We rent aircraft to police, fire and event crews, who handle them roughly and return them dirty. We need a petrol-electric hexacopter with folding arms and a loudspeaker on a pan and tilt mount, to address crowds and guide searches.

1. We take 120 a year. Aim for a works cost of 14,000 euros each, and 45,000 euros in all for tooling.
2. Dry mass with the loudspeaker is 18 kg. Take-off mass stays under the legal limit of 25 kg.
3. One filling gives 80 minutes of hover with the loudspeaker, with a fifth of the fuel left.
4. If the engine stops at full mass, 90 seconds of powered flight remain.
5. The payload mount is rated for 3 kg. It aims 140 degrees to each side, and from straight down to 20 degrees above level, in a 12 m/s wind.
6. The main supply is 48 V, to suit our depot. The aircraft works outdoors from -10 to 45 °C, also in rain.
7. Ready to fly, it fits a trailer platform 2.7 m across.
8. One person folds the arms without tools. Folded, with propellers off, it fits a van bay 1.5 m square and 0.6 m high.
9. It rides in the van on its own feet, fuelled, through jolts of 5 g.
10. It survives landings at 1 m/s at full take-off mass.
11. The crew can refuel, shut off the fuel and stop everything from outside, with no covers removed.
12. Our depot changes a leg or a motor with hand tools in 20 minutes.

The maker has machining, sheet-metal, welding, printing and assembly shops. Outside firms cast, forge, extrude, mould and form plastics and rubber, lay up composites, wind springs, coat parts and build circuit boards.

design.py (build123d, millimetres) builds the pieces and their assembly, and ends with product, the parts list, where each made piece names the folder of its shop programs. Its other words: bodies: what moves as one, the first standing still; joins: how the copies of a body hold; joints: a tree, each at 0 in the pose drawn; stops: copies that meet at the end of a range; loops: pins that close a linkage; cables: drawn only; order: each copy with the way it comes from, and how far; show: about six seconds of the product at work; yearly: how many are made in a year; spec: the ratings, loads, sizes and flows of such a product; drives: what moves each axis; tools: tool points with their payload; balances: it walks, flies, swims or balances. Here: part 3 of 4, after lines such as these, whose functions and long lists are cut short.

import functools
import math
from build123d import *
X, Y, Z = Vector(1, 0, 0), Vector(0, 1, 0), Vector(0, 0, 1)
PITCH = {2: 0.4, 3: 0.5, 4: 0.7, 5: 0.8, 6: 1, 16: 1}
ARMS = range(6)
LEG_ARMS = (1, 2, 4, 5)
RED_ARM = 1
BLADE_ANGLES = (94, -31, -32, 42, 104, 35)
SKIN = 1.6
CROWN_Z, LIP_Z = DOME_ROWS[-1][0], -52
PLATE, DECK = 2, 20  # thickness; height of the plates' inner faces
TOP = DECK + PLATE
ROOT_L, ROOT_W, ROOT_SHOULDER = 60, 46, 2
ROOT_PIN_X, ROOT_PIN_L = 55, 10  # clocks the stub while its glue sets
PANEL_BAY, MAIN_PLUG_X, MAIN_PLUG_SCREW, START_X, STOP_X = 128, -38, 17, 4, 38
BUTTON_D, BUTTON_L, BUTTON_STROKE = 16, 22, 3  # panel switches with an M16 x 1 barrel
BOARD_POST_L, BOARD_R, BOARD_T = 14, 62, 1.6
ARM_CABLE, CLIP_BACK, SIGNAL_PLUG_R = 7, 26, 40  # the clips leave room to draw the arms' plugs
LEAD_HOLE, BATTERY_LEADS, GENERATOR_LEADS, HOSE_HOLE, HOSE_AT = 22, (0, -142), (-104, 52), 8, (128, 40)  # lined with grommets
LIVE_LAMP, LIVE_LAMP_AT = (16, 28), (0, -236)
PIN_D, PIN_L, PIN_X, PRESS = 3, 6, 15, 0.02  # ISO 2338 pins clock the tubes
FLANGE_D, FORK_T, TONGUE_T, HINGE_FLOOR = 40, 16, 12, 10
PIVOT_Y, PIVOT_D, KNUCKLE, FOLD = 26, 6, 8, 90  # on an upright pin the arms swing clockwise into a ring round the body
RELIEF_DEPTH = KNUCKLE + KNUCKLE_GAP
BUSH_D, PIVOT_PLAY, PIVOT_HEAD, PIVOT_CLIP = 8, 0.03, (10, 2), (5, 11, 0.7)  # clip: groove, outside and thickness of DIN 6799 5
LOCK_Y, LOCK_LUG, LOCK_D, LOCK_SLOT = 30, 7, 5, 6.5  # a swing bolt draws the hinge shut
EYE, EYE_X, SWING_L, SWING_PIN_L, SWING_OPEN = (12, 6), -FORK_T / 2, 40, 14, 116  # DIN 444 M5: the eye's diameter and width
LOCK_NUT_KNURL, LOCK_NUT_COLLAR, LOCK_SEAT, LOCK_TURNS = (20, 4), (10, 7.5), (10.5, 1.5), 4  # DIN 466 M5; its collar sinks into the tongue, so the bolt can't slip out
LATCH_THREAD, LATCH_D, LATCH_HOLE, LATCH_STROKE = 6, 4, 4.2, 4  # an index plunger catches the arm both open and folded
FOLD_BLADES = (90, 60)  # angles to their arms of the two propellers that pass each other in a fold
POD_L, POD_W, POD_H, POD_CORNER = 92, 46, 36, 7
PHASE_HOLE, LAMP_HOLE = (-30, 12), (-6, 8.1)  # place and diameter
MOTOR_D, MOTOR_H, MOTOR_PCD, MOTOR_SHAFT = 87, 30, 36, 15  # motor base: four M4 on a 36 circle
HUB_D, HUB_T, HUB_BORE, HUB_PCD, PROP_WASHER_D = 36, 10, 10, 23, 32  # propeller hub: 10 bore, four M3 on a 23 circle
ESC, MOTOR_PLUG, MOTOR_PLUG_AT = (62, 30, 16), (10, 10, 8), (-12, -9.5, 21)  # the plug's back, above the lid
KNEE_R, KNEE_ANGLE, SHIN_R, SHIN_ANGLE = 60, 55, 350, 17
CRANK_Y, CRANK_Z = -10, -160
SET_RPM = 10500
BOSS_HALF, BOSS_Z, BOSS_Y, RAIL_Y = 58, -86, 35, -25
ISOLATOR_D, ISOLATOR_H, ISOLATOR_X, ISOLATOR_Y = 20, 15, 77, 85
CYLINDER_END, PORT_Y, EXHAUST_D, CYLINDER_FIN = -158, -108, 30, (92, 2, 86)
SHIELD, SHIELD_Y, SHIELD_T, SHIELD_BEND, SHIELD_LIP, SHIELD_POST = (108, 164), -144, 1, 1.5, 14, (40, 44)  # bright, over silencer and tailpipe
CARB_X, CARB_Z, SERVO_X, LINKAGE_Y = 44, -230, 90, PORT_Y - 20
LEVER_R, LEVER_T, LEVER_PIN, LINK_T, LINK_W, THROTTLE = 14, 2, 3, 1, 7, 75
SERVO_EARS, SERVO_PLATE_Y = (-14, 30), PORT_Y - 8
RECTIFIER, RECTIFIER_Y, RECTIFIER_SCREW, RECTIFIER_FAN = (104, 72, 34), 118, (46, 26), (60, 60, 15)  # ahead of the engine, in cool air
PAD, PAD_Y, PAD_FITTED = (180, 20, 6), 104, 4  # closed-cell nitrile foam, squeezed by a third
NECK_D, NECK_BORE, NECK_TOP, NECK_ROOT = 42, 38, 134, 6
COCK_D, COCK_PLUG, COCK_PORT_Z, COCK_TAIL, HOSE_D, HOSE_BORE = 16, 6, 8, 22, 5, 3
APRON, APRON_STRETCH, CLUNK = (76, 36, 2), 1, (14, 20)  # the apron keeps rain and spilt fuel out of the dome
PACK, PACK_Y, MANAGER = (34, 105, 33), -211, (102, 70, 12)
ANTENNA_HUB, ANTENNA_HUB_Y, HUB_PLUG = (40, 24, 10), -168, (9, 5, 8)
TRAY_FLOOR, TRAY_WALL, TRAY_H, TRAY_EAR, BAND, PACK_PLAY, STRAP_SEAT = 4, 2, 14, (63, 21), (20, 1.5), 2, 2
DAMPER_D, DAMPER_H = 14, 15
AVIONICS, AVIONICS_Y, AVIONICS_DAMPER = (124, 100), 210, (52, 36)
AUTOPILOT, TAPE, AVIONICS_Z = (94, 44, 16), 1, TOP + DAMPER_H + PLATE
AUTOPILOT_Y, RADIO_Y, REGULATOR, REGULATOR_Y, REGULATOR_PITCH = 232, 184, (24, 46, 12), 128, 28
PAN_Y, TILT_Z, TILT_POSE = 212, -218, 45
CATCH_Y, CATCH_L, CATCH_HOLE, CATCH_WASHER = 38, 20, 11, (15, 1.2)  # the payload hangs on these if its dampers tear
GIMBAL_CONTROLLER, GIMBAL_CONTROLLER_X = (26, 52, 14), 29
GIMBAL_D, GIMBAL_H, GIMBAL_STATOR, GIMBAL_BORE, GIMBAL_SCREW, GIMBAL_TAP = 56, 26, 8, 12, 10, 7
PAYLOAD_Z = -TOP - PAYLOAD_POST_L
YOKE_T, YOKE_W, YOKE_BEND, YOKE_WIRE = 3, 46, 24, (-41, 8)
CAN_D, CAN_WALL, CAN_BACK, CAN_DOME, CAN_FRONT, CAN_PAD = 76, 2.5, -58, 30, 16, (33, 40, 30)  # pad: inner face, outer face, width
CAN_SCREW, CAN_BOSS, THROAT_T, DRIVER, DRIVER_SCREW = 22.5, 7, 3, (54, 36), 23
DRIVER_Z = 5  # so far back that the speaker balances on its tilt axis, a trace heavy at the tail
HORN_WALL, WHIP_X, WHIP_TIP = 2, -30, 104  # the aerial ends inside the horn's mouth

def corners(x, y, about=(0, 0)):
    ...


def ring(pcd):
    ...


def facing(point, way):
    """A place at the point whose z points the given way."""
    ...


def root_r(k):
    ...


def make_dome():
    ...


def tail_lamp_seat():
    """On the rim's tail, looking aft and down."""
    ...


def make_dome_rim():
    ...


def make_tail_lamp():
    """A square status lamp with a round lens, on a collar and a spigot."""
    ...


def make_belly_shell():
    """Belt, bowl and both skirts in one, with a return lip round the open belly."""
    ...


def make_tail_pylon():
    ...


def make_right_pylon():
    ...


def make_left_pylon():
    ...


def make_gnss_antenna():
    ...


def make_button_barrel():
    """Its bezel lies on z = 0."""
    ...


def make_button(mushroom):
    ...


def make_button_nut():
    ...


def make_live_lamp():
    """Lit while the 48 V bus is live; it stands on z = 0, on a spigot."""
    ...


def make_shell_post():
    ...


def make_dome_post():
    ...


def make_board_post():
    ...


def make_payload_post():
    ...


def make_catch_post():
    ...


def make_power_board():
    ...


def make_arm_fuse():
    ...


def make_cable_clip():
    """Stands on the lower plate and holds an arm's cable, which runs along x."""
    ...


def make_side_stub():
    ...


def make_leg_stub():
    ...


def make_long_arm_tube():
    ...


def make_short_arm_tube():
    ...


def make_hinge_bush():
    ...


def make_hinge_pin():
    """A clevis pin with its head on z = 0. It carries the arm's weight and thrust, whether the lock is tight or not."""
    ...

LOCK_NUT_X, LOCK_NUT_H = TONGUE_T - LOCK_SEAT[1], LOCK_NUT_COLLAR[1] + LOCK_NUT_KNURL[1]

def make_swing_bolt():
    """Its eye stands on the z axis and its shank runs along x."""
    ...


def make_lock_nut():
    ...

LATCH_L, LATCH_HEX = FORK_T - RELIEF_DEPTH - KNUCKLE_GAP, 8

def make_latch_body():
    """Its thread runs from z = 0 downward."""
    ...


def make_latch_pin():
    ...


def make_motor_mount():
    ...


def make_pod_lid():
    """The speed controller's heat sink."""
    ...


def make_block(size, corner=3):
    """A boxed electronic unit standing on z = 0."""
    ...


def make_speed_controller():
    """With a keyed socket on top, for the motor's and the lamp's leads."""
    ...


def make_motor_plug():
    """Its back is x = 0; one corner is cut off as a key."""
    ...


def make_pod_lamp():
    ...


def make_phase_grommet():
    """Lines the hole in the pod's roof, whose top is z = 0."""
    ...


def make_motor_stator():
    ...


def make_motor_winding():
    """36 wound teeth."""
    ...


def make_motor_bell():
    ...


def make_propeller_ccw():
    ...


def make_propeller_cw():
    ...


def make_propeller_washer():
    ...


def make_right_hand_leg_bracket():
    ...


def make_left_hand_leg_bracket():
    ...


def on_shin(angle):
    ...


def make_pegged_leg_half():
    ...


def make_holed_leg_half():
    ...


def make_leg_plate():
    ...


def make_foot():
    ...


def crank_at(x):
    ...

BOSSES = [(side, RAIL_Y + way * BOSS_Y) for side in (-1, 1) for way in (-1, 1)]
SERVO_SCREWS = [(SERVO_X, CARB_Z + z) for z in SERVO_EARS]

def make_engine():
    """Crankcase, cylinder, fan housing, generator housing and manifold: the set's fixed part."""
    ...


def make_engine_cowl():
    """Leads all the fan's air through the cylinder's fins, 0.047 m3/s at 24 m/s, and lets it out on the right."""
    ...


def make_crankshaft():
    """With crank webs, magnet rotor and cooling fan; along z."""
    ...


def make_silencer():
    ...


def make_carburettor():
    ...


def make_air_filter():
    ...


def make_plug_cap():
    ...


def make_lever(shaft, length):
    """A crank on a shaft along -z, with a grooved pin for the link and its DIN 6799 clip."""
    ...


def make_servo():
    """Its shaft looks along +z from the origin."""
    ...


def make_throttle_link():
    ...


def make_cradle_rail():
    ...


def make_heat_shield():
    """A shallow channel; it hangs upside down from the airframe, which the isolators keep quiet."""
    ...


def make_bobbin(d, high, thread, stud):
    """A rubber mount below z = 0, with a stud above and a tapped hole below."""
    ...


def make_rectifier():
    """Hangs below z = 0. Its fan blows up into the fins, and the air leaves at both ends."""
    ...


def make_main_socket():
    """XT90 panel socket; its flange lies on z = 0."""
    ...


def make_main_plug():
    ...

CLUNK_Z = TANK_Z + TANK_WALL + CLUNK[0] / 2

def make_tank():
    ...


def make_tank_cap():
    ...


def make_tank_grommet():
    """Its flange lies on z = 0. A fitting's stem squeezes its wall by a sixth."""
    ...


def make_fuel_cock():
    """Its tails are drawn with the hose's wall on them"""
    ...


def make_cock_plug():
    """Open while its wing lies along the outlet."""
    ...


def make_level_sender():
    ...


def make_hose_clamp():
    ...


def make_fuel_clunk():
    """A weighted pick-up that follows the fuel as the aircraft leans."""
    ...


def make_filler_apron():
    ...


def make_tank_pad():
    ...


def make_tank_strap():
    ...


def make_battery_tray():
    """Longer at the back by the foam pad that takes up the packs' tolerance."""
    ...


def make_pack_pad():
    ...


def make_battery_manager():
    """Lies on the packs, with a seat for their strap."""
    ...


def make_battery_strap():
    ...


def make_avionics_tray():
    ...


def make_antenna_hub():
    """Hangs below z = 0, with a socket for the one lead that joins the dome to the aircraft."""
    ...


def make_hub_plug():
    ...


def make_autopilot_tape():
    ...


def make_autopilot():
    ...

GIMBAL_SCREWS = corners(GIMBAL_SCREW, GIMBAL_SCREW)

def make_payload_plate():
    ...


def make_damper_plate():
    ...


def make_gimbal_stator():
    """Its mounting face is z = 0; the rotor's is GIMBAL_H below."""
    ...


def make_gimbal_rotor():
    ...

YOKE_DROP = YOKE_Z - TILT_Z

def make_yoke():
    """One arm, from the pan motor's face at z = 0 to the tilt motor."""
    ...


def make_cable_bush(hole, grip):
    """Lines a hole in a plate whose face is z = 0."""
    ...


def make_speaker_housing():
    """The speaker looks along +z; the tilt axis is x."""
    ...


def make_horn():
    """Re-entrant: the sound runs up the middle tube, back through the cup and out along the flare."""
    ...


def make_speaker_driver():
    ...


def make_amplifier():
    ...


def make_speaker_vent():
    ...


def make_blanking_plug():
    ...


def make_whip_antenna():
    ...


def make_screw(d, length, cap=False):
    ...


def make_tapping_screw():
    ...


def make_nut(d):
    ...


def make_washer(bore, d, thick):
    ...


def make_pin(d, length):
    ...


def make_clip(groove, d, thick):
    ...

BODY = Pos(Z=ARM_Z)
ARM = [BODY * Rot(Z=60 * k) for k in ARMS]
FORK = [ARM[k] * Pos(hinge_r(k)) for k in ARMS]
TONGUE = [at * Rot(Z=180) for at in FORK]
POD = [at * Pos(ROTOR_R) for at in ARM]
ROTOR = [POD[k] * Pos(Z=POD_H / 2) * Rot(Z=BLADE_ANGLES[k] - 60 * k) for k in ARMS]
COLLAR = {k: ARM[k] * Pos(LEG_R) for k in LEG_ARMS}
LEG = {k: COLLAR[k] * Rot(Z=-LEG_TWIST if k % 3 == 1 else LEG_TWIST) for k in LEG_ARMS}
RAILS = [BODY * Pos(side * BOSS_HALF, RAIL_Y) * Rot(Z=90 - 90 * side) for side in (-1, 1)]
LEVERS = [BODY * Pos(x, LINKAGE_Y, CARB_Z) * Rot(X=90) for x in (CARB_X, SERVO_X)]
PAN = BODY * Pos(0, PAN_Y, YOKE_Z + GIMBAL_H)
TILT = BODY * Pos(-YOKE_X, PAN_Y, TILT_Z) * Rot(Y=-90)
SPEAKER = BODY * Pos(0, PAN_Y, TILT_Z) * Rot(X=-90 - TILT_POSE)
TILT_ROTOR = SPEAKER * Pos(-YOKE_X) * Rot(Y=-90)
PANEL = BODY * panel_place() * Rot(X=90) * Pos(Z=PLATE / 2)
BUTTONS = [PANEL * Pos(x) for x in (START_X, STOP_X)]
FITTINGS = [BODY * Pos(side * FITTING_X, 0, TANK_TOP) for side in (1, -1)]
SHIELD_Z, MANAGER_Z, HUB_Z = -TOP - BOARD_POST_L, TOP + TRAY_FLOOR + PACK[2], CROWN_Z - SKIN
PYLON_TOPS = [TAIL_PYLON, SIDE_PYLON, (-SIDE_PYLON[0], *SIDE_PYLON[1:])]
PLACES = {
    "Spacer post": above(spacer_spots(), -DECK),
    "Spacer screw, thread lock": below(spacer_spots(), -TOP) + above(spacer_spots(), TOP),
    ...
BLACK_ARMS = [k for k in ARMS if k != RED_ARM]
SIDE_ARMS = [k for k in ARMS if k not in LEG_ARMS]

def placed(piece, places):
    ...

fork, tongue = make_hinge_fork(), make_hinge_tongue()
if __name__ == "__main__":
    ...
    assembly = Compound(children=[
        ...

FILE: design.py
        *placed(make_pin(PIN_D, ROOT_PIN_L), "Root pin"),  # Root pin
        *placed(make_screw(4, 50, cap=True), "Cross bolt"),  # Cross bolt
        *placed(make_nut(4), "Cross bolt nut"),  # Cross bolt nut
        *placed(make_shell_post(), "Shell post"),  # Shell post
        *placed(make_dome_post(), "Dome post"),  # Dome post
        *placed(make_payload_post(), "Payload post"),  # Payload post
        *placed(make_screw(4, 10), "Post screw, thread lock"),  # Post screw, thread lock
        *placed(make_board_post(), "Board post"),  # Board post
        BODY * Pos(Z=BOARD_POST_L - DECK) * make_power_board(),  # Power board-1
        *placed(make_arm_fuse(), "Arm fuse"),  # Arm fuse
        *placed(make_screw(4, 8), "Board screw, thread lock"),  # Board screw, thread lock
        *placed(make_cable_clip(), [ARM[k] * Pos(root_r(k) - CLIP_BACK) for k in ARMS]),  # Cable clip
        *placed(make_cable_bush(LEAD_HOLE, PLATE), "Lead grommet"),  # Lead grommet
        *placed(make_cable_bush(HOSE_HOLE, PLATE), "Hose grommet"),  # Hose grommet
        BODY * make_belly_shell(),  # Belly shell-1
        BODY * make_dome(),  # Dome-1
        BODY * make_dome_rim(),  # Dome rim-1
        BODY * tail_lamp_seat().location * make_tail_lamp(),  # Tail lamp-1
        BODY * Pos(0, ANTENNA_HUB_Y, HUB_Z) * make_antenna_hub(),  # Antenna hub-1
        BODY * Pos(0, ANTENNA_HUB_Y, HUB_Z - ANTENNA_HUB[2]) * make_hub_plug(),  # Hub plug-1
        *placed(make_washer(4.3, 9, 0.8), "Shell washer"),  # Shell washer
        *placed(make_screw(4, 10), [at * Pos(Z=0.8) for at in PLACES["Shell washer"]]),  # Shell screw, nylon patch
        BODY * make_tail_pylon(),  # Tail pylon-1
        BODY * make_right_pylon(),  # Right pylon-1
        BODY * make_left_pylon(),  # Left pylon-1
        *placed(make_gnss_antenna(), [BODY * Pos(at) for at in PYLON_TOPS]),  # GNSS antenna
        *placed(make_side_stub(), [ARM[k] * Pos(root_r(k) + ROOT_SHOULDER) for k in SIDE_ARMS]),  # Side stub
        *placed(make_leg_stub(), [ARM[k] * Pos(root_r(k) + ROOT_SHOULDER) for k in LEG_ARMS]),  # Leg stub
        *placed(fork, [FORK[k] for k in BLACK_ARMS]),  # Hinge fork
        *placed(tongue, [TONGUE[k] for k in BLACK_ARMS]),  # Hinge tongue
        FORK[RED_ARM] * fork,  # Red hinge fork-1
        TONGUE[RED_ARM] * tongue,  # Red hinge tongue-1
        *placed(make_hinge_bush(), "Hinge bush"),  # Hinge bush
        *placed(make_hinge_pin(), "Hinge pin"),  # Hinge pin
        *placed(make_clip(*PIVOT_CLIP), "Hinge clip"),  # Hinge clip
        *placed(make_latch_body(), "Latch"),  # Latch body
        *placed(make_latch_pin(), "Latch"),  # Latch pin
        *placed(make_swing_bolt(), "Swing bolt"),  # Swing bolt
        *placed(make_pin(LOCK_D, SWING_PIN_L), "Swing pin"),  # Swing pin
        *placed(make_lock_nut(), "Lock nut"),  # Lock nut
        *placed(make_nut(LOCK_D), "Keeper nut"),  # Keeper nut
        *placed(make_long_arm_tube(), [FORK[k] * Pos(HINGE_FLOOR) for k in SIDE_ARMS]),  # Long arm tube
        *placed(make_short_arm_tube(), [FORK[k] * Pos(HINGE_FLOOR) for k in LEG_ARMS]),  # Short arm tube
        *placed(make_screw(3, 14, cap=True), "Clamp screw, thread lock"),  # Clamp screw, thread lock
        *placed(make_pin(PIN_D, PIN_L), "Tube pin"),  # Tube pin
        *placed(make_motor_mount(), POD),  # Motor mount
        *placed(make_pod_lid(), [at * Pos(Z=-POD_H / 2) for at in POD]),  # Pod lid
        *placed(make_screw(3, 8), "Lid screw, thread lock"),  # Lid screw, thread lock
        *placed(make_speed_controller(), [at * Pos(Z=-POD_H / 2) for at in POD]),  # Speed controller
        *placed(make_motor_plug(), [at * Pos(Z=-POD_H / 2) * Pos(MOTOR_PLUG_AT) for at in POD]),  # Motor plug
        *placed(make_pod_lamp(), [at * facing((POD_L / 2, 0, LAMP_HOLE[0]), X) for at in POD]),  # Pod lamp
        *placed(make_phase_grommet(), [at * Pos(PHASE_HOLE[0], 0, POD_H / 2) for at in POD]),  # Phase grommet
        *placed(make_motor_stator(), [at * Pos(Z=POD_H / 2) for at in POD]),  # Motor stator
        *placed(make_motor_winding(), [at * Pos(Z=POD_H / 2) for at in POD]),  # Motor winding
        *placed(make_motor_bell(), ROTOR),  # Motor bell
        *placed(make_screw(4, 10), "Motor screw, thread lock"),  # Motor screw, thread lock
        *placed(make_propeller_cw(), [at * Pos(Z=MOTOR_H) for at in ROTOR[::2]]),  # Propeller CW
        *placed(make_propeller_ccw(), [at * Pos(Z=MOTOR_H) for at in ROTOR[1::2]]),  # Propeller CCW
        *placed(make_propeller_washer(), [at * Pos(Z=MOTOR_H + HUB_T) for at in ROTOR]),  # Propeller washer
        *placed(make_screw(3, 18, cap=True), "Propeller screw, thread lock"),  # Propeller screw, thread lock
        *placed(make_right_hand_leg_bracket(), [COLLAR[k] for k in LEG_ARMS[::2]]),  # Right hand leg bracket
        *placed(make_left_hand_leg_bracket(), [COLLAR[k] for k in LEG_ARMS[1::2]]),  # Left hand leg bracket
        *placed(make_screw(3, 14, cap=True), "Collar screw, thread lock"),  # Collar screw, thread lock
        *placed(make_pin(PIN_D, PIN_L), "Collar pin"),  # Collar pin
        *placed(make_pegged_leg_half(), LEG.values()),  # Pegged leg half
        *placed(make_holed_leg_half(), LEG.values()),  # Holed leg half
        *placed(make_leg_plate(), "Leg plate"),  # Leg plate
        *placed(make_screw(4, 30), "Leg bolt"),  # Leg bolt
        *placed(make_nut(4), "Leg nut"),  # Leg nut
        *placed(make_foot(), [at * on_shin(SHIN_ANGLE).location for at in LEG.values()]),  # Foot
        BODY * make_engine(),  # Engine-1
        BODY * facing(crank_at(0), X) * make_crankshaft(),  # Crankshaft-1
        BODY * make_engine_cowl(),  # Engine cowl-1
        BODY * make_silencer(),  # Silencer-1
        BODY * make_carburettor(),  # Carburettor-1
        BODY * facing((CARB_X - 18, PORT_Y, CARB_Z), -X) * make_air_filter(),  # Air filter-1

        BODY * Pos(0, CYLINDER_END - 10, CRANK_Z) * Rot(X=90) * make_plug_cap(),  # Plug cap-1
        LEVERS[0] * make_lever(5, 29.9),  # Throttle lever-1
        LEVERS[1] * make_servo(),  # Throttle servo-1
        LEVERS[1] * make_lever(5, 7.9),  # Servo horn-1
        LEVERS[0] * Pos((SERVO_X - CARB_X) / 2, LEVER_R, LEVER_T + 0.15) * make_throttle_link(),  # Throttle link-1
        *placed(make_clip(2.3, 6, 0.6), "Link clip"),  # Link clip
        *placed(make_screw(3, 8), "Servo screw, thread lock"),  # Servo screw, thread lock
        BODY * Pos(0, SHIELD_Y, SHIELD_Z) * Rot(X=180) * make_heat_shield(),  # Heat shield-1
        *placed(make_board_post(), "Shield post"),  # Shield post
        *placed(make_screw(4, 8), "Shield screw, thread lock"),  # Shield screw, thread lock
        *placed(make_cradle_rail(), RAILS),  # Cradle rail
        *placed(make_screw(5, 12), "Engine screw, thread lock"),  # Engine screw, thread lock
        *placed(make_bobbin(ISOLATOR_D, ISOLATOR_H, 5, 10), "Engine isolator"),  # Engine isolator
        *placed(make_screw(5, 8), "Isolator screw, thread lock"),  # Isolator screw, thread lock
        *placed(make_nut(5), "Isolator nut"),  # Isolator nut
        BODY * Pos(0, RECTIFIER_Y, -TOP) * make_rectifier(),  # Rectifier-1
        BODY * Pos(*LIVE_LAMP_AT, -TOP) * Rot(X=180) * make_live_lamp(),  # Live lamp-1
        BUTTONS[0] * make_button_barrel(),  # Start switch-1
        BUTTONS[0] * make_button(False),  # Start button-1
        BUTTONS[1] * make_button_barrel(),  # Stop switch-1
        BUTTONS[1] * make_button(True),  # Stop button-1
        *placed(make_button_nut(), "Button nut"),  # Button nut
        PANEL * Pos(MAIN_PLUG_X) * make_main_socket(),  # Main socket-1
        PANEL * Pos(MAIN_PLUG_X) * make_main_plug(),  # Main plug-1
        *placed(make_screw(4, 10), "Unit screw, thread lock"),  # Unit screw, thread lock
        BODY * make_tank(),  # Tank-1
        BODY * Pos(Z=NECK_TOP) * make_tank_cap(),  # Tank cap-1
        *placed(make_tank_grommet(), FITTINGS),  # Tank grommet
        FITTINGS[0] * make_fuel_cock(),  # Fuel cock-1
        FITTINGS[0] * make_cock_plug(),  # Cock plug-1
        FITTINGS[1] * make_level_sender(),  # Level sender-1
        *placed(make_hose_clamp(), "Hose clamp"),  # Hose clamp
        BODY * facing((0, 0, CLUNK_Z), Y) * make_fuel_clunk(),  # Fuel clunk-1
        BODY * Pos(Z=CROWN_Z - SKIN - APRON[2]) * make_filler_apron(),  # Filler apron-1
        *placed(make_tank_pad(), "Tank pad"),  # Tank pad
        *placed(make_tank_strap(), "Tank strap"),  # Tank strap
        BODY * Pos(0, PACK_Y, TOP) * make_battery_tray(),  # Battery tray-1
        BODY * Pos(0, PACK_Y - PACK[1] / 2 - PAD_FITTED, TOP + (TRAY_FLOOR + TRAY_H) / 2) * Rot(X=-90) * make_pack_pad(),  # Pack pad-1
        *placed(make_block(PACK), "Buffer pack"),  # Buffer pack
        BODY * Pos(0, PACK_Y, MANAGER_Z) * make_battery_manager(),  # Battery manager-1
        BODY * Pos(0, PACK_Y, TOP) * make_battery_strap(),  # Battery strap-1
        *placed(make_screw(4, 12), "Tray screw"),  # Tray screw
        *placed(make_screw(4, 10), "Strap screw"),  # Strap screw
        *placed(make_nut(4), "Deck nut"),  # Deck nut
        *placed(make_bobbin(DAMPER_D, DAMPER_H, 4, 8), "Damper"),  # Damper
        *placed(make_screw(4, 8), "Damper screw, thread lock"),  # Damper screw, thread lock
        BODY * Pos(0, AVIONICS_Y, TOP + DAMPER_H) * make_avionics_tray(),  # Avionics tray-1
        BODY * Pos(0, AUTOPILOT_Y, AVIONICS_Z) * make_autopilot_tape(),  # Autopilot tape-1
        BODY * Pos(0, AUTOPILOT_Y, AVIONICS_Z + TAPE) * make_autopilot(),  # Autopilot-1
        BODY * Pos(0, RADIO_Y, AVIONICS_Z) * make_block((80, 40, 16)),  # Radio-1
        *placed(make_block(REGULATOR), "Regulator 5 V"),  # Regulator 5 V
        BODY * Pos(0, REGULATOR_Y, -DECK) * make_block(REGULATOR),  # Regulator 12 V-1
        BODY * Pos(0, PAN_Y, PAYLOAD_Z - PLATE) * make_payload_plate(),  # Payload plate-1
        BODY * Pos(GIMBAL_CONTROLLER_X, PAN_Y, PAYLOAD_Z) * make_block(GIMBAL_CONTROLLER),  # Gimbal controller-1
        *placed(make_catch_post(), "Catch post"),  # Catch post
        *placed(make_washer(4.3, *CATCH_WASHER), "Catch washer"),  # Catch washer
        *placed(make_screw(4, 10), "Catch screw, thread lock"),  # Catch screw, thread lock
        PAN * make_damper_plate(),  # Damper plate-1
        *placed(make_gimbal_stator(), [PAN, TILT]),  # Gimbal stator
        *placed(make_gimbal_rotor(), [PAN, TILT_ROTOR]),  # Gimbal rotor
        PAN * Pos(Z=-GIMBAL_H) * make_yoke(),  # Yoke-1
        PAN * Pos(Z=PLATE) * make_cable_bush(GIMBAL_BORE, PLATE),  # Short cable bush-1
        *placed(make_cable_bush(GIMBAL_BORE, YOKE_T), "Cable bush"),  # Cable bush
        TILT * Pos(YOKE_DROP + YOKE_WIRE[0], 0, YOKE_T) * make_cable_bush(YOKE_WIRE[1], YOKE_T),  # Small cable bush-1
        *placed(make_screw(3, 8), "Gimbal screw, thread lock"),  # Gimbal screw, thread lock
        SPEAKER * make_speaker_housing(),  # Speaker housing-1
        *placed(make_screw(3, 12), "Housing screw, thread lock"),  # Housing screw, thread lock
        *placed(make_blanking_plug(), "Blanking plug"),  # Blanking plug
        SPEAKER * make_horn(),  # Horn-1
        *placed(make_tapping_screw(), "Horn screw"),  # Horn screw
        SPEAKER * Pos(Z=DRIVER_Z) * make_speaker_driver(),  # Speaker driver-1
        *placed(make_screw(3, 20), "Driver screw, thread lock"),  # Driver screw, thread lock
        SPEAKER * Pos(Z=DRIVER_Z - DRIVER[1] - 12) * make_amplifier(),  # Amplifier-1
        SPEAKER * Pos(Z=CAN_BACK) * Rot(X=180) * make_speaker_vent(),  # Speaker vent-1
        SPEAKER * Pos(WHIP_X, 0, CAN_FRONT + THROAT_T + 12) * make_whip_antenna(),  # Whip antenna-1
    ])


# ---------------------------------------------------------------- the product

def copies(piece, first=1, last=None):
    return [f"{piece}-{n}" for n in range(first, (last or len(PLACES[piece])) + 1)]


def share(piece, k, parts=len(ARMS)):
    """The copies of a piece that belong to the k-th of so many like assemblies."""
    each = len(PLACES[piece]) // parts
    return copies(piece, k * each + 1, (k + 1) * each)


def of_arm(k):
    """The names of the pieces that differ from arm to arm."""
    leg, n = k in LEG_ARMS, (LEG_ARMS if k in LEG_ARMS else SIDE_ARMS).index(k) + 1
    fork, tongue = (f"Red hinge {half}-1" if k == RED_ARM else f"Hinge {half}-{BLACK_ARMS.index(k) + 1}" for half in ("fork", "tongue"))
    return dict(stub=f"{'Leg' if leg else 'Side'} stub-{n}", tube=f"{'Short' if leg else 'Long'} arm tube-{n}", fork=fork, tongue=tongue,
                propeller=f"Propeller {'CCW' if k % 2 else 'CW'}-{k // 2 + 1}", bracket=f"{'Right' if n % 2 else 'Left'} hand leg bracket-{(n + 1) // 2}")


def point(at, x=0, y=0, z=0):
    return [round(v, 3) for v in (at * Pos(x, y, z)).position]


def way(at, direction):
    return [round(v, 5) for v in (at * Pos(direction)).position - at.position]


def put(names, side=None, travel=20, at=BODY):
    names = [names] if isinstance(names, str) else list(names)
    return {"put": names, "from": way(at, side), "travel": travel} if side else {"put": names}


def group(name, *steps):
    return {"group": name, "steps": list(steps)}


def made(folder, material, finish, **more):
    return {"folder": folder, "material": material, "finish": finish, **more}


def bought(name, finish, grams, material, **more):
    return {"bought": name, "finish": finish, "grams": grams, "material": material, **more}


def standard(name, finish="blackened steel"):
    return {"bought": name, "finish": finish}


def thread(d, start, direction, length, male=False):
    return {"male": male, "d": d, "pitch": PITCH[d], "from": list(start), "to": list(Vector(start) + direction * length)}


def bobbin_threads(d, high, stud):
    return [thread(d, (0, 0, 0), Z, stud, male=True), thread(d, (0, 0, -high), Z, 7)]


AL_6061, AL_7075, AL_5052 = "aluminium 6061-T6", "aluminium 7075-T6", "aluminium 5052-H32"
BLACK, GREEN, PLASTIC, RUBBER = "#1b1c1e anodised", "#66841f paint", "#202124 plastic", "black rubber"
MOTOR = "outrunner motor 8110, 85 rpm/V, 48 V, 1200 W, sensorless"
GENERATOR = "generator set: 60 cc two-stroke engine with carburettor, speed pickup and 48 V 2800 W brushless starter motor and generator, continuous duty"
SERVO = "mini servo 6 V 0.6 N m with potentiometer"
GIMBAL = "gimbal motor 5010, 12 V 15 W, hollow shaft, with encoder"
MAIN_PLUG = "XT90-S anti-spark loop plug and panel socket with 100 A fuse"
START = "sealed push button 16 mm, 24 V 2 A"
STOP = "sealed latching mushroom stop button 16 mm, two break contacts 24 V 2 A"
LATCH = "stainless index plunger M6 with 4 mm pin, spring and rest position"
COCK = "push-in fuel cock for 3 mm petrol hose"
CONTROLLER = "potted speed controller 48 V 40 A with keyed plug"
ANTENNA_HUB_UNIT = "potted CAN hub 5 V with keyed plug"

FORK_THREAD = [thread(LATCH_THREAD, (-RELIEF_DEPTH, -PIVOT_Y, 0), -X, FORK_T - RELIEF_DEPTH)]
BARREL_THREAD = [thread(BUTTON_D, (0, 0, 0), -Z, 12, male=True)]

PIECES = {
    "Lower plate": made("lower_plate", AL_7075, BLACK),
    "Upper plate": made("upper_plate", AL_7075, BLACK),
    "Side web": made("side_web", AL_7075, BLACK),
    "Switch panel": made("switch_panel", AL_7075, BLACK),
    "Spacer post": made("spacer_post", AL_6061, BLACK),
    "Shell post": made("shell_post", AL_6061, BLACK),
    "Dome post": made("dome_post", AL_6061, BLACK),
    "Payload post": made("payload_post", AL_6061, BLACK),
    "Board post": made("board_post", AL_6061, BLACK),
    "Shield post": made("board_post", AL_6061, BLACK),
    "Catch post": made("catch_post", AL_6061, BLACK),
    "Root block": made("root_block", AL_6061, BLACK),
    "Power board": made("power_board", "FR4", "black plastic"),
    "Belly shell": made("belly_shell", "ASA", GREEN, inside=PLASTIC),
    "Dome": made("dome", "ASA", GREEN),
    "Dome rim": made("dome_rim", "ASA", GREEN),
    "Tail pylon": made("tail_pylon", "PA12", GREEN),
    "Right pylon": made("right_pylon", "PA12", GREEN),
    "Left pylon": made("left_pylon", "PA12", GREEN),
    "Side stub": made("side_stub", AL_7075, BLACK),
    "Leg stub": made("leg_stub", AL_7075, BLACK),
    "Long arm tube": made("long_arm_tube", AL_7075, BLACK),
    "Short arm tube": made("short_arm_tube", AL_7075, BLACK),
    "Hinge fork": made("hinge_fork", AL_6061, BLACK, threads=FORK_THREAD),
    "Hinge tongue": made("hinge_tongue", AL_6061, BLACK),
    "Red hinge fork": made("hinge_fork", AL_6061, "#d8281e anodised", threads=FORK_THREAD),
    "Red hinge tongue": made("hinge_tongue", AL_6061, "#d8281e anodised"),
    "Motor mount": made("motor_mount", AL_6061, BLACK),
    "Pod lid": made("pod_lid", AL_6061, BLACK),
    "Propeller washer": made("propeller_washer", AL_7075, BLACK),
    "Right hand leg bracket": made("right_hand_leg_bracket", AL_6061, BLACK),
    "Left hand leg bracket": made("left_hand_leg_bracket", AL_6061, BLACK),
    "Pegged leg half": made("pegged_leg_half", "PA6-GF30", PLASTIC),
    "Holed leg half": made("holed_leg_half", "PA6-GF30", PLASTIC),
    "Leg plate": made("leg_plate", AL_5052, "aluminium"),
    "Foot": made("foot", "rubber EPDM", RUBBER),
    "Cradle rail": made("cradle_rail", AL_5052, BLACK),
    "Heat shield": made("heat_shield", AL_5052, "aluminium"),
    "Throttle link": made("throttle_link", "stainless steel 304", "stainless steel"),
    "Tank": made("tank", "HDPE", "#e8e6dc plastic"),
    "Tank pad": made("tank_pad", "foam", RUBBER),
    "Pack pad": made("pack_pad", "foam", RUBBER),
    "Filler apron": made("filler_apron", "rubber NBR", RUBBER),
    "Tank strap": made("tank_strap", AL_5052, BLACK),
    "Battery tray": made("battery_tray", "PA12", PLASTIC),
    "Avionics tray": made("avionics_tray", AL_7075, BLACK),
    "Payload plate": made("payload_plate", AL_7075, BLACK),
    "Damper plate": made("damper_plate", AL_7075, BLACK),
    "Yoke": made("yoke", AL_6061, BLACK),
    "Speaker housing": made("speaker_housing", "PA12", PLASTIC),
    "Horn": made("horn", "PA12", PLASTIC),

    "Motor stator": bought(MOTOR, BLACK, 60, "aluminium", threads=[thread(4, (x, y, 0), Z, 7.5) for x, y in ring(MOTOR_PCD)]),
    "Motor winding": bought(MOTOR, "copper", 125, "copper"),
    "Motor bell": bought(MOTOR, BLACK, 95, "aluminium", threads=[thread(3, (x, y, MOTOR_H), -Z, 7) for x, y in ring(HUB_PCD)]),
    "Propeller CW": bought("carbon propeller 30 x 10 inch, clockwise", PLASTIC, 97, "carbon fibre"),
    "Propeller CCW": bought("carbon propeller 30 x 10 inch, anticlockwise", PLASTIC, 97, "carbon fibre"),
    "Speed controller": bought(CONTROLLER, PLASTIC, 55, "epoxy"),
    "Motor plug": bought(CONTROLLER, "#d8b020 plastic", 2, "PA6"),
    "Pod lamp": bought("LED navigation lamp 48 V 0.5 W", "#4a1414 plastic", 3, "PC"),
    "Tail lamp": bought("sealed LED status lamp 5 V 0.5 W", "white plastic", 6, "PC"),
    "Live lamp": bought("sealed LED lamp 48 V 0.5 W", "white plastic", 5, "PC"),
    "Hinge bush": bought("polymer plain bearing 6 x 8 x 8", "#4a4a46 plastic", 0.3, "PA6-GF30"),
    "Hinge pin": bought("grooved clevis pin 6 x 40, hardened to 45 HRC", "stainless steel", 10.7, "stainless steel 420"),
    "Swing bolt": bought("eye bolt DIN 444 LB M5 x 40, threaded to the eye", "blackened steel", 9, "steel", threads=[thread(LOCK_D, (SWING_L, 0, 0), -X, SWING_L - EYE[0], male=True)]),
    "Lock nut": bought("knurled nut DIN 466 M5 with nylon patch", "blackened steel", 12, "steel", threads=[thread(LOCK_D, (0, 0, 0), Z, LOCK_NUT_H)]),
    "Latch body": bought(LATCH, "stainless steel", 4, "stainless steel", threads=[thread(LATCH_THREAD, (0, 0, 0), -Z, LATCH_L, male=True)]),
    "Latch pin": bought(LATCH, PLASTIC, 3, "stainless steel"),
    "Engine": bought(GENERATOR, BLACK, 2780, "aluminium", threads=[*[thread(5, (side * BOSS_HALF, y, BOSS_Z), -side * X, 12) for side, y in BOSSES],
                                                                    *[thread(3, (x, SERVO_PLATE_Y, z), Y, 4) for x, z in SERVO_SCREWS]]),
    "Crankshaft": bought(GENERATOR, "steel", 1500, "steel"),
    "Engine cowl": bought(GENERATOR, BLACK, 170, "aluminium"),
    "Silencer": bought(GENERATOR, "#3a3b3c paint", 440, "stainless steel"),
    "Plug cap": bought(GENERATOR, "#e03040 plastic", 25, "silicone"),
    "Carburettor": bought(GENERATOR, "#2c2d2f paint", 120, "aluminium"),
    "Throttle lever": bought(GENERATOR, "steel", 8, "steel"),
    "Air filter": bought("wire mesh air filter 46 x 48 in a silicone boot, with clip", "#b8431c plastic", 35, "silicone"),
    "Throttle servo": bought(SERVO, PLASTIC, 26, "PA6"),
    "Servo horn": bought(SERVO, "aluminium", 3, "aluminium"),
    "Engine isolator": bought("fail-safe rubber mount 20 x 15, M5", RUBBER, 16, "rubber NR", threads=bobbin_threads(5, ISOLATOR_H, 10)),
    "Damper": bought("silicone mount 14 x 15, M4", RUBBER, 6, "silicone", threads=bobbin_threads(4, DAMPER_H, 8)),
    "Rectifier": bought("rectifier and engine controller 48 V 60 A with fan and ignition cut, set to 50 V", BLACK, 430, "aluminium",
                        threads=[thread(4, (x, y, 0), -Z, 10) for x, y in corners(*RECTIFIER_SCREW)]),
    "Start switch": bought(START, PLASTIC, 6, "PA6", threads=BARREL_THREAD),
    "Start button": bought(START, "white plastic", 1, "PC"),
    "Stop switch": bought(STOP, "#d8b020 plastic", 8, "PA6", threads=BARREL_THREAD),
    "Stop button": bought(STOP, "#c0281e plastic", 5, "PC"),
    "Button nut": bought("panel nut M16 x 1", "brass", 2.5, "brass", threads=[thread(BUTTON_D, (0, 0, 0), Z, 3)]),
    "Main socket": bought(MAIN_PLUG, PLASTIC, 22, "PA6", threads=[thread(4, (side * MAIN_PLUG_SCREW, 0, 0), Z, 9) for side in (-1, 1)]),
    "Main plug": bought(MAIN_PLUG, PLASTIC, 18, "PA6"),
    "Tank cap": bought("vented expanding filler plug 38 mm", RUBBER, 28, "rubber NBR"),
    "Tank grommet": bought("tank grommet 12 x 8", RUBBER, 1, "rubber NBR"),
    "Fuel cock": bought(COCK, PLASTIC, 6, "acetal (POM)"),
    "Cock plug": bought(COCK, PLASTIC, 2, "acetal (POM)"),
    "Level sender": bought("push-in capacitive fuel level sender 5 V 0.1 W, 76 mm", "aluminium", 14, "aluminium"),
    "Hose clamp": bought("spring band clamp for 5 mm hose", "stainless steel", 0.5, "stainless steel"),
    "Fuel clunk": bought("felt fuel clunk 14 x 20, for 3 mm hose", "brass", 15, "brass"),
    "Buffer pack": bought("lithium polymer battery 14.8 V 2.2 Ah 75C with protection and thermistor", "#c9c9c9 plastic", 240, "PVC"),
    "Battery manager": bought("battery management module for 12 cells, 48 V 100 A, with balancer, 4 A charge limiter, fuse, switch and CAN", "#55585c paint", 120, "aluminium"),
    "Battery strap": bought("hook and loop strap 20 x 400", "#b02020 plastic", 6, "fabric", flexible=True),
    "Autopilot": bought("flight controller module 5 V 3 W with three inertial units", "#e0701c plastic", 75, "ABS"),
    "Radio": bought("data radio 5 V 6 W with antenna", "#55585c paint", 60, "aluminium"),
    "Regulator 5 V": bought("potted DC-DC converter module 48 V to 5.3 V 5 A", "#2a4a8a plastic", 22, "epoxy"),
    "Regulator 12 V": bought("potted DC-DC converter module 48 V to 12 V 8 A", "#2a4a8a plastic", 28, "epoxy"),
    "GNSS antenna": bought("GNSS antenna and compass 5 V 0.5 W", PLASTIC, 60, "ASA"),
    "Antenna hub": bought(ANTENNA_HUB_UNIT, PLASTIC, 10, "epoxy"),
    "Hub plug": bought(ANTENNA_HUB_UNIT, "white plastic", 0.5, "PA6"),
    "Catch washer": bought("mudguard washer 4.3 x 15 x 1.2", "stainless steel", 1.5, "stainless steel"),
    "Gimbal controller": bought("two-axis gimbal controller 12 V 3 A", PLASTIC, 25, "ABS"),
    "Gimbal stator": bought(GIMBAL, BLACK, 95, "aluminium", threads=[thread(3, (x, y, 0), -Z, GIMBAL_TAP) for x, y in GIMBAL_SCREWS]),
    "Gimbal rotor": bought(GIMBAL, BLACK, 70, "aluminium", threads=[thread(3, (x, y, -GIMBAL_H), Z, GIMBAL_TAP) for x, y in GIMBAL_SCREWS]),
    "Speaker driver": bought("compression driver 8 ohm 40 W", "steel", 420, "steel", threads=[thread(3, (0, side * DRIVER_SCREW, 0), -Z, 7) for side in (-1, 1)]),
    "Amplifier": bought("voice receiver and step-up amplifier 12 V 40 W, for 8 ohm", "#1f6030 plastic", 40, "epoxy"),
    "Cable bush": bought("rubber grommet 12 x 3", RUBBER, 0.2, "rubber EPDM"),
    "Short cable bush": bought("rubber grommet 12 x 2", RUBBER, 0.2, "rubber EPDM"),
    "Small cable bush": bought("rubber grommet 8 x 3", RUBBER, 0.1, "rubber EPDM"),
    "Lead grommet": bought("rubber grommet 22 x 2", RUBBER, 0.5, "rubber EPDM"),
    "Hose grommet": bought("rubber grommet 8 x 2", RUBBER, 0.1, "rubber NBR"),
    "Phase grommet": bought("rubber grommet 12 x 4", RUBBER, 0.3, "rubber EPDM"),
    "Blanking plug": bought("tapered rubber plug 6 to 7 x 6", RUBBER, 0.2, "rubber EPDM"),
    "Cable clip": bought("adhesive stand-off cable clamp, cord grip for 7 mm", PLASTIC, 1, "PA6"),
    "Autopilot tape": bought("acrylic foam mounting tape 90 x 40 x 1", "#8a8a8a plastic", 3, "foam"),
    "Speaker vent": bought("breather vent 8 mm", "#9a9c9e paint", 2, "PA6"),
    "Whip antenna": bought("helical antenna 433 MHz, 73 mm", RUBBER, 12, "TPE"),
    "Arm fuse": bought("surface-mount fuse 30 A, 60 V DC", "white plastic", 0.3, "epoxy"),

    **{f"{job} screw, thread lock": standard("ISO7380 M4x10") for job in ("Spacer", "Root", "Post", "Motor", "Unit", "Catch")},
    **dict.fromkeys(("Board screw, thread lock", "Shield screw, thread lock", "Damper screw, thread lock"), standard("ISO7380 M4x8")),
    **dict.fromkeys(("Lid screw, thread lock", "Servo screw, thread lock", "Gimbal screw, thread lock"), standard("ISO7380 M3x8")),
    **dict.fromkeys(("Clamp screw, thread lock", "Collar screw, thread lock"), standard("ISO4762 M3x14")),
    **dict.fromkeys(("Cross bolt nut", "Leg nut", "Deck nut"), standard("ISO10511 M4")),
    **dict.fromkeys(("Tube pin", "Collar pin"), standard("ISO2338 3x6")),
    "Shell screw, nylon patch": standard("ISO7380 M4x10"),  # liquid thread lock would craze the ASA
    "Strap screw": standard("ISO7380 M4x10"),
    "Tray screw": standard("ISO7380 M4x12"),
    "Leg bolt": standard("ISO7380 M4x30"),
    "Cross bolt": standard("ISO4762 M4x50"),
    "Housing screw, thread lock": standard("ISO7380 M3x12"),
    "Driver screw, thread lock": standard("ISO7380 M3x20"),
    "Propeller screw, thread lock": standard("ISO4762 M3x18"),
    "Engine screw, thread lock": standard("ISO7380 M5x12"),
    "Isolator screw, thread lock": standard("ISO7380 M5x8"),
    **dict.fromkeys(("Isolator nut", "Keeper nut"), standard("ISO7040 M5")),
    "Shell washer": standard("ISO7089 M4"),
    "Swing pin": standard("ISO2338 5x14", "stainless steel"),
    "Root pin": standard("ISO2338 3x10"),
    "Hinge clip": standard("DIN6799 5", "stainless steel"),
    "Horn screw": standard("TAPPING 2.9x13"),
    "Link clip": standard("DIN6799 2.3"),
}

bodies, joins, joints, stops, drives = {"frame": ["Lower plate-1"]}, [], [], [], []
stub_groups, stub_steps, leg_steps, arm_steps, propeller_steps = [], [], [], [], []


def blade_turn(k, angle):
    """How far rotor k turns until its propeller lies at the angle to its arm."""
    return (1 if k % 2 else -1) * (60 * k + angle - BLADE_ANGLES[k]) % 180


for k in ARMS:
    n, name, at = k + 1, of_arm(k), ARM[k]
    screws, pins, bell = share("Clamp screw, thread lock", k), share("Tube pin", k), f"Motor bell-{n}"
    mount, motor = f"Motor mount-{n}", [f"Motor stator-{n}", f"Motor winding-{n}"]
    bodies[f"arm {n}"] = [name["tongue"], name["tube"], mount, *motor, *screws[2:], *pins[1:], *share("Lid screw, thread lock", k), *share("Motor screw, thread lock", k),
                          *[f"{piece}-{n}" for piece in ("Pod lid", "Speed controller", "Motor plug", "Pod lamp", "Phase grommet")]]
    bodies.update({f"bolt {n}": [f"Swing bolt-{n}", f"Keeper nut-{n}"], f"lock {n}": [f"Lock nut-{n}"], f"latch {n}": [f"Latch pin-{n}"]})
    unlocked = {f"lock {n}": 360 * LOCK_TURNS}
    bodies[f"rotor {n}"] = [bell, name["propeller"], f"Propeller washer-{n}", *share("Propeller screw, thread lock", k)]
    joins += [[name["stub"], f"Root block-{n}", "glue"], [name["fork"], name["stub"], "clamp"], [name["tongue"], name["tube"], "clamp"], [mount, name["tube"], "clamp"],
              *[[pin, socket, "press"] for pin, socket in zip(pins, (name["fork"], name["tongue"], mount))],
              [f"Root pin-{n}", f"Root block-{n}", "press"], [f"Cable clip-{n}", "Lower plate-1", "glue"],
              *[[bush, name["fork"], "press"] for bush in share("Hinge bush", k)], [f"Hinge clip-{n}", f"Hinge pin-{n}", "snap"], [f"Swing pin-{n}", name["fork"], "press"],
              [f"Speed controller-{n}", f"Pod lid-{n}", "glue"], [f"Pod lamp-{n}", mount, "glue"], [f"Phase grommet-{n}", mount, "snap"]]
    joints += [
        {"name": f"bolt {n}", "type": "hinge", "on": "frame", "moves": f"bolt {n}", "at": point(FORK[k], EYE_X, LOCK_Y), "axis": [0, 0, 1], "range": [0, SWING_OPEN],
         "after": unlocked, "holds_by": [f"Lock nut-{n}", name["tongue"]]},
        {"name": f"lock {n}", "type": "screw", "on": f"bolt {n}", "moves": f"lock {n}", "at": point(FORK[k], LOCK_NUT_X, LOCK_Y), "axis": way(at, X), "pitch": PITCH[LOCK_D],
         "range": [0, 360 * LOCK_TURNS]},
        {"name": f"latch {n}", "type": "slide", "on": "frame", "moves": f"latch {n}", "at": point(FORK[k], -FORK_T, -PIVOT_Y), "axis": way(at, -X), "range": [0, LATCH_STROKE]},
        {"name": f"fold {n}", "type": "hinge", "on": "frame", "moves": f"arm {n}", "at": point(FORK[k], y=-PIVOT_Y), "axis": [0, 0, -1], "range": [0, FOLD],
         "after": {**unlocked, f"bolt {n}": SWING_OPEN, f"latch {n}": LATCH_STROKE, **{f"rotor {j + 1}": blade_turn(j, angle) for j, angle in zip((k, ARMS[k - 1]), FOLD_BLADES)}},
         "holds_by": [f"Latch pin-{n}", name["tongue"]]},
        {"name": f"rotor {n}", "type": "hinge", "on": f"arm {n}", "moves": f"rotor {n}", "at": point(POD[k]), "axis": [0, 0, 1 if k % 2 else -1]}]
    stops += [{"joint": f"fold {n}", "at": end, "between": [name["tongue"], name["fork"]]} for end in (0, FOLD)]
    stops += [{"joint": f"bolt {n}", "at": SWING_OPEN, "between": [f"Swing bolt-{n}", name["fork"]]},
              {"joint": f"lock {n}", "at": 360 * LOCK_TURNS, "between": [f"Lock nut-{n}", f"Keeper nut-{n}"]}]
    stops += [{"joint": f"latch {n}", "at": end, "between": [f"Latch pin-{n}", f"Latch body-{n}"]} for end in (0, LATCH_STROKE)]
    drives.append({"joint": f"rotor {n}", "by": [motor[0], bell], "rated": 1.8, "peak": 2.8, "speed": 3100 * 6})
    collar = []
    if k in LEG_ARMS:
        j = LEG_ARMS.index(k)
        halves = [f"Pegged leg half-{j + 1}", f"Holed leg half-{j + 1}"]
        joins += [[name["bracket"], name["stub"], "clamp"], [f"Collar pin-{j + 1}", name["bracket"], "press"],
                  [*halves, "glue"], *[[f"Foot-{j + 1}", half, "glue"] for half in halves]]
        collar = [put(name["bracket"], X, 110, at), put(f"Collar pin-{j + 1}", Y, 10, at), put(share("Collar screw, thread lock", j, 4), Y, 25, at)]
        near, far = share("Leg plate", j, 4)
        leg_steps += [group(f"leg {j + 1}", put(halves[0]), put(halves[1], -Y, 10, LEG[k]), put(f"Foot-{j + 1}", on_shin(SHIN_ANGLE).z_dir, 20, LEG[k])),
                      put(f"@leg {j + 1}", -Z, 100), put(near, -Y, 10, LEG[k]), put(share("Leg bolt", j, 4), -Y, 35, LEG[k]), put(far, Y, 12, LEG[k]), put(share("Leg nut", j, 4), Y, 10, LEG[k])]
    stub_groups.append(group(f"stub {n}", put(f"Root block-{n}"), put(name["stub"], X, 65, at), put(f"Root pin-{n}", Y, 14, at), *collar,
                             put(name["fork"], X, 50, at), put(pins[0], Y, 10, at), put(screws[:2], Y, 25, at),
                             *[put(bush, side * Z, 12) for bush, side in zip(share("Hinge bush", k), (1, -1))]))
    stub_steps.append(put(f"@stub {n}", Z, 80))
    arm_steps += [
        group(f"lid {n}", put(f"Pod lid-{n}"), put([f"Speed controller-{n}", f"Motor plug-{n}"], Z)),
        group(f"outer arm {n}", put(mount), put(f"Phase grommet-{n}", -Z, 45), put([*motor, bell], Z), put(share("Motor screw, thread lock", k), -Z, 50), put(f"Pod lamp-{n}", X, 15, at),
              put(name["tube"], -X, 50, at), put(pins[2], Y, 10, at), put(screws[4:], Y, 25, at),
              put(name["tongue"], -X, 50, at), put(pins[1], -Y, 10, at), put(screws[2:4], -Y, 25, at),
              put(f"@lid {n}", -Z, 30), put(share("Lid screw, thread lock", k), -Z)),
        put(f"@outer arm {n}", X, 25, at), put(f"Hinge pin-{n}", Z, 50), put(f"Hinge clip-{n}", -Y, 12, at),
        put([f"Latch body-{n}", f"Latch pin-{n}"], -X, 15, at), put(f"Swing bolt-{n}", Y, 16, at), put(f"Swing pin-{n}", Z),
        put(f"Lock nut-{n}", X, 24, at), put(f"Keeper nut-{n}", X, 10, at)]
    propeller_steps += [put(name["propeller"], Z), put(f"Propeller washer-{n}", Z), put(share("Propeller screw, thread lock", k), Z, 25)]

bodies.update({
    "crank": ["Crankshaft-1"], "servo horn": ["Servo horn-1", "Link clip-2"], "throttle": ["Throttle lever-1", "Link clip-1"], "link": ["Throttle link-1"],
    "start": ["Start button-1"], "stop": ["Stop button-1"], "cock": ["Cock plug-1"],
    "yoke": ["Gimbal rotor-1", "Yoke-1", "Gimbal stator-2", "Small cable bush-1", *copies("Cable bush"), *copies("Gimbal screw, thread lock", 5)],
    "speaker": ["Gimbal rotor-2", "Speaker housing-1", "Horn-1", "Speaker driver-1", "Amplifier-1", "Speaker vent-1", "Whip antenna-1",
                *copies("Housing screw, thread lock"), *copies("Blanking plug"), *copies("Horn screw"), *copies("Driver screw, thread lock")]})
PYLONS = ["Tail pylon-1", "Right pylon-1", "Left pylon-1"]
REGULATORS = [*copies("Regulator 5 V"), "Regulator 12 V-1"]
joins += [["Dome rim-1", "Dome-1", "glue"], *[[pylon, "Dome-1", "glue"] for pylon in PYLONS], *[[f"GNSS antenna-{n}", pylon, "glue"] for n, pylon in enumerate(PYLONS, 1)],
          *[[pad, "Upper plate-1", "glue"] for pad in copies("Tank pad")], ["Filler apron-1", "Tank-1", "press"],
          ["Tail lamp-1", "Dome rim-1", "glue"], ["Antenna hub-1", "Dome-1", "glue"], ["Live lamp-1", "Lower plate-1", "glue"],
          *[[f"{piece} grommet-{n}", plate, "press"] for piece in ("Lead", "Hose") for n, plate in enumerate(("Lower plate-1", "Upper plate-1"), 1)],
          ["Autopilot tape-1", "Avionics tray-1", "glue"], ["Autopilot-1", "Autopilot tape-1", "glue"],
          # These units sit on mounting tape, which is cut to change them
          *[[unit, "Lower plate-1", "glue"] for unit in REGULATORS], ["Radio-1", "Avionics tray-1", "glue"], ["Gimbal controller-1", "Payload plate-1", "glue"],
          ["Pack pad-1", "Battery tray-1", "glue"],
          *[[fuse, "Power board-1", "glue"] for fuse in copies("Arm fuse")],  # soldered
          ["Battery strap-1", "Battery tray-1", "tie"],  # it is pulled tight round tray and packs, and closes by hook and loop
          ["Tank cap-1", "Tank-1", "press"],  # it slides in, and a turn of its grip swells it in the neck
          ["Main plug-1", "Main socket-1", "press"],  # its sprung contacts hold it, and it pulls out by hand
          ["Fuel clunk-1", "Tank-1", "rests"],  # it slides about the tank's floor on its hose
          *[[f"Tank grommet-{n}", piece, "press"] for n, fitting in enumerate(("Fuel cock-1", "Level sender-1"), 1) for piece in ("Tank-1", fitting)],
          *[[clamp, tail, "clamp"] for clamp, tail in zip(copies("Hose clamp"), ("Fuel cock-1", "Fuel cock-1", "Carburettor-1"))], ["Air filter-1", "Carburettor-1", "clamp"],
          ["Link clip-1", "Throttle lever-1", "snap"], ["Link clip-2", "Servo horn-1", "snap"],
          ["Short cable bush-1", "Damper plate-1", "press"], *[[bush, "Yoke-1", "press"] for bush in ("Small cable bush-1", *copies("Cable bush"))],
          ["Amplifier-1", "Speaker driver-1", "glue"], ["Speaker vent-1", "Speaker housing-1", "glue"], ["Whip antenna-1", "Horn-1", "glue"],
          *[[plug, "Speaker housing-1", "press"] for plug in copies("Blanking plug")]]
SWING = [-THROTTLE / 2, THROTTLE / 2]
joints += [
    {"name": "crankshaft", "type": "hinge", "on": "frame", "moves": "crank", "at": point(BODY, *crank_at(0)), "axis": [1, 0, 0]},
    {"name": "throttle servo", "type": "hinge", "on": "frame", "moves": "servo horn", "at": point(LEVERS[1]), "axis": [0, 1, 0], "range": SWING},
    {"name": "link", "type": "hinge", "on": "servo horn", "moves": "link", "at": point(LEVERS[1], 0, LEVER_R, LEVER_T), "axis": [0, 1, 0]},
    {"name": "throttle", "type": "hinge", "on": "frame", "moves": "throttle", "at": point(LEVERS[0]), "axis": [0, 1, 0]},
    {"name": "fuel cock", "type": "hinge", "on": "frame", "moves": "cock", "at": point(FITTINGS[0], z=COCK_PORT_Z), "axis": [0, 0, 1]},
    *[{"name": name, "type": "slide", "on": "frame", "moves": name, "at": point(at), "axis": way(at, -Z), "range": [0, BUTTON_STROKE]} for name, at in zip(("start", "stop"), BUTTONS)],
    # Both ranges are free together, since the belly shell is cut back round the horn.
    # For landing the controller parks the speaker level, where its balance keeps it with the power off
    {"name": "pan", "type": "hinge", "on": "frame", "moves": "yoke", "at": point(PAN), "axis": [0, 0, 1], "range": [-160, 160]},
    {"name": "tilt", "type": "hinge", "on": "yoke", "moves": "speaker", "at": point(TILT), "axis": [1, 0, 0], "range": [TILT_POSE - 90, TILT_POSE + 30]}]
stops += [{"joint": name.lower(), "at": end, "between": [f"{name} button-1", f"{name} switch-1"]} for name in ("Start", "Stop") for end in (0, BUTTON_STROKE)]

drives += [
    # The generator turns the crankshaft only to start; in flight the piston does, and the generator takes this torque
    {"joint": "crankshaft", "by": ["Engine-1", "Crankshaft-1"], "rated": 3.0, "peak": 4.1, "speed": SET_RPM * 6},
    {"joint": "throttle servo", "by": ["Throttle servo-1", "Servo horn-1"], "rated": 0.3, "peak": 0.6, "speed": 600},
    {"joint": "pan", "by": ["Gimbal stator-1", "Gimbal rotor-1"], "rated": 0.25, "peak": 0.5, "speed": 90},
    {"joint": "tilt", "by": ["Gimbal stator-2", "Gimbal rotor-2"], "rated": 0.25, "peak": 0.5, "speed": 90}]

order = [
    put("Lower plate-1"), put([*copies("Spacer post"), *copies("Board post")], Z), put([*share("Spacer screw, thread lock", 0, 2), *share("Board screw, thread lock", 0, 2)], -Z),
    put([*copies("Shell post"), *copies("Payload post")], -Z), put(copies("Post screw, thread lock", 1, 8), Z),
    group("power board", put("Power board-1"), put(copies("Arm fuse"), Z)), put("@power board", Z), put(share("Board screw, thread lock", 1, 2), Z), put([*REGULATORS, *copies("Cable clip", 1, len(ARMS))], Z),
    put(["Rectifier-1", "Live lamp-1", "Lead grommet-1", "Hose grommet-1", *copies("Shield post")], -Z), put([*copies("Unit screw, thread lock", 1, 4), *share("Shield screw, thread lock", 0, 2)], Z),
    put("Heat shield-1", -Z), put(share("Shield screw, thread lock", 1, 2), -Z),
    *stub_groups, *stub_steps, put(share("Root screw, thread lock", 0, 2), -Z),
    *arm_steps,  # their plugs pass through the stubs before the cross bolts go in
    *[group(f"rail {j + 1}", put(f"Cradle rail-{j + 1}"), put(share("Engine isolator", j, 2), Z), put(share("Isolator screw, thread lock", j, 2), -Z)) for j in (0, 1)],
    group("generator set", put(["Engine-1", "Crankshaft-1", "Engine cowl-1", "Silencer-1", "Plug cap-1", "Carburettor-1", "Throttle lever-1"]), put("Air filter-1", -X, 30),
          put(["Throttle servo-1", "Servo horn-1"], -Y, 40), put(copies("Servo screw, thread lock"), -Y), put("Throttle link-1", -Y), put(copies("Link clip"), -X, 8),
          put("Hose clamp-3", Y, 10), put("@rail 1", Z, 70), put("@rail 2", Z, 70), put(share("Engine screw, thread lock", 0, 2), -X), put(share("Engine screw, thread lock", 1, 2), X)),
    put("@generator set", -Z, 100), put(copies("Isolator nut"), Z), put(copies("Side web"), Z, 50),
    group("switch panel", put("Switch panel-1"), put(["Main socket-1", "Main plug-1"], Z, 40, PANEL), put(copies("Unit screw, thread lock", 5), -Z, 15, PANEL),
          *[put([f"{name} switch-1", f"{name} button-1"], Z, 30, PANEL) for name in ("Start", "Stop")], put(copies("Button nut"), -Z, 25, PANEL)),
    put("@switch panel", Z, 50),
    group("deck", put("Upper plate-1"), put(copies("Dome post"), Z), put(copies("Post screw, thread lock", 9), -Z), put(share("Damper", 0, 2), Z), put(copies("Deck nut", 9), -Z),
          put("Battery tray-1", Z), put(copies("Tray screw"), Z), put(copies("Deck nut", 1, 4), -Z), put(["Pack pad-1", *copies("Tank pad"), "Lead grommet-2", "Hose grommet-2"], Z)),
    put("@deck", Z, 30), put([*share("Spacer screw, thread lock", 1, 2), *share("Root screw, thread lock", 1, 2)], Z), put(copies("Cross bolt"), Z, 60), put(copies("Cross bolt nut"), -Z),
    group("cock", put(["Fuel cock-1", "Cock plug-1"]), put("Hose clamp-1", X, 10), put("Hose clamp-2", -Z, 10)),
    group("tank", put("Tank-1"), put(copies("Tank grommet", 1, 2), Z), put("@cock", Z, 30), put("Level sender-1", Z, 90), put("Fuel clunk-1", Z, 120),
          put("Filler apron-1", Z), put("Tank cap-1", Z, 25)),
    put("@tank", Z, 150), put(copies("Tank strap"), Z, 130), put(copies("Strap screw"), Z), put(copies("Deck nut", 5, 8), -Z, 8),
    *[put(pack, Z, 40) for pack in copies("Buffer pack")], put("Battery manager-1", Z), {"put": ["Battery strap-1"], "in_place": "threaded"},
    put("Avionics tray-1", Z), put(share("Damper screw, thread lock", 0, 2), Z), put("Autopilot tape-1", Z), put(["Autopilot-1", "Radio-1"], Z),
    put("Belly shell-1", -Z, 290), put(share("Shell washer", 0, 2), -Z), put(copies("Shell screw, nylon patch", 1, 4), -Z),
    *leg_steps,
    group("payload plate", put("Payload plate-1"), put("Gimbal controller-1", Z), put(copies("Catch post"), -Z), put(share("Catch screw, thread lock", 0, 2), Z)),
    put("@payload plate", -Z, 30), put(share("Damper", 1, 2), -Z),
    group("horn", put("Horn-1"), put("Speaker driver-1", -Z, 20, SPEAKER), put(copies("Driver screw, thread lock"), Z, 100, SPEAKER), put("Amplifier-1", -Z, 20, SPEAKER),
          put("Whip antenna-1", Z, 80, SPEAKER)),
    group("gimbal", put("Yoke-1"), put("Cable bush-1", -Z), put(["Cable bush-2", "Small cable bush-1"], -X), put(["Gimbal stator-1", "Gimbal rotor-1"], Z), put(copies("Gimbal screw, thread lock", 5, 8), -Z),
          put("Damper plate-1", Z), put(["Short cable bush-1", *copies("Gimbal screw, thread lock", 1, 4)], Z),
          put(["Gimbal stator-2", "Gimbal rotor-2"], X), put(copies("Gimbal screw, thread lock", 9), -X)),
    put("@gimbal", -Z, 30), put(share("Damper screw, thread lock", 1, 2), -Z), put(copies("Catch washer"), -Z), put(share("Catch screw, thread lock", 1, 2), -Z),
    group("housing", put("Speaker housing-1"), put("Speaker vent-1", -Z, 12, SPEAKER)), put("@housing", X, 40), put(copies("Housing screw, thread lock"), X, 90), put(copies("Blanking plug"), X, 10),
    put("@horn", Z, 60, SPEAKER), put(copies("Horn screw"), Z, 100, SPEAKER),
    group("dome", put("Dome-1"), put("Dome rim-1", -Z), put("Tail lamp-1", tail_lamp_seat().z_dir), put(["Antenna hub-1", "Hub plug-1"], -Z),
          put(PYLONS, Z, 40), put(copies("GNSS antenna", 1, 3), Z)),
    put("@dome", Z, 150), put(share("Shell washer", 1, 2), Z), put(copies("Shell screw, nylon patch", 5, 8), Z),
    *propeller_steps,
]


def lead(d, finish, *points, at=BODY):
    """A cable along straight runs, with a bend of 3.3 diameters at each corner. A name among the points is the body that holds the next ones."""
    body, spots = "frame", []
    for item in points:
        if isinstance(item, str):
            body = item
        else:
            spots.append((body, (at * Pos(item)).position))
    runs = [(b - a).normalized() for (_, a), (_, b) in zip(spots, spots[1:])]
    through = [(*spots[0], runs[0])]
    for (body, corner), before, after in zip(spots[1:], runs, runs[1:]):
        back = 3.3 * d * math.tan(math.radians(before.get_angle(after)) / 2)
        through += [(body, corner - before * back, before), (body, corner + after * back, after)] if back > 0.1 else [(body, corner, after)]
    through.append((*spots[-1], runs[-1]))
    return {"d": d, "finish": finish, "through": [[body, [round(v, 2) for v in spot], [round(v, 4) for v in run]] for body, spot, run in through]}


RED, YELLOW = "#b01818 plastic", "#d8b020 plastic"
PACK_BACK = PACK_Y - PACK[1] / 2


def pair(*points):
    """A red and a black core side by side."""
    return [lead(1.8, colour, *points, at=BODY * Pos(x)) for x, colour in ((-1.2, RED), (1.2, RUBBER))]


def behind_panel(x, depth):
    return point(BODY.inverse() * PANEL, x, 0, -depth)
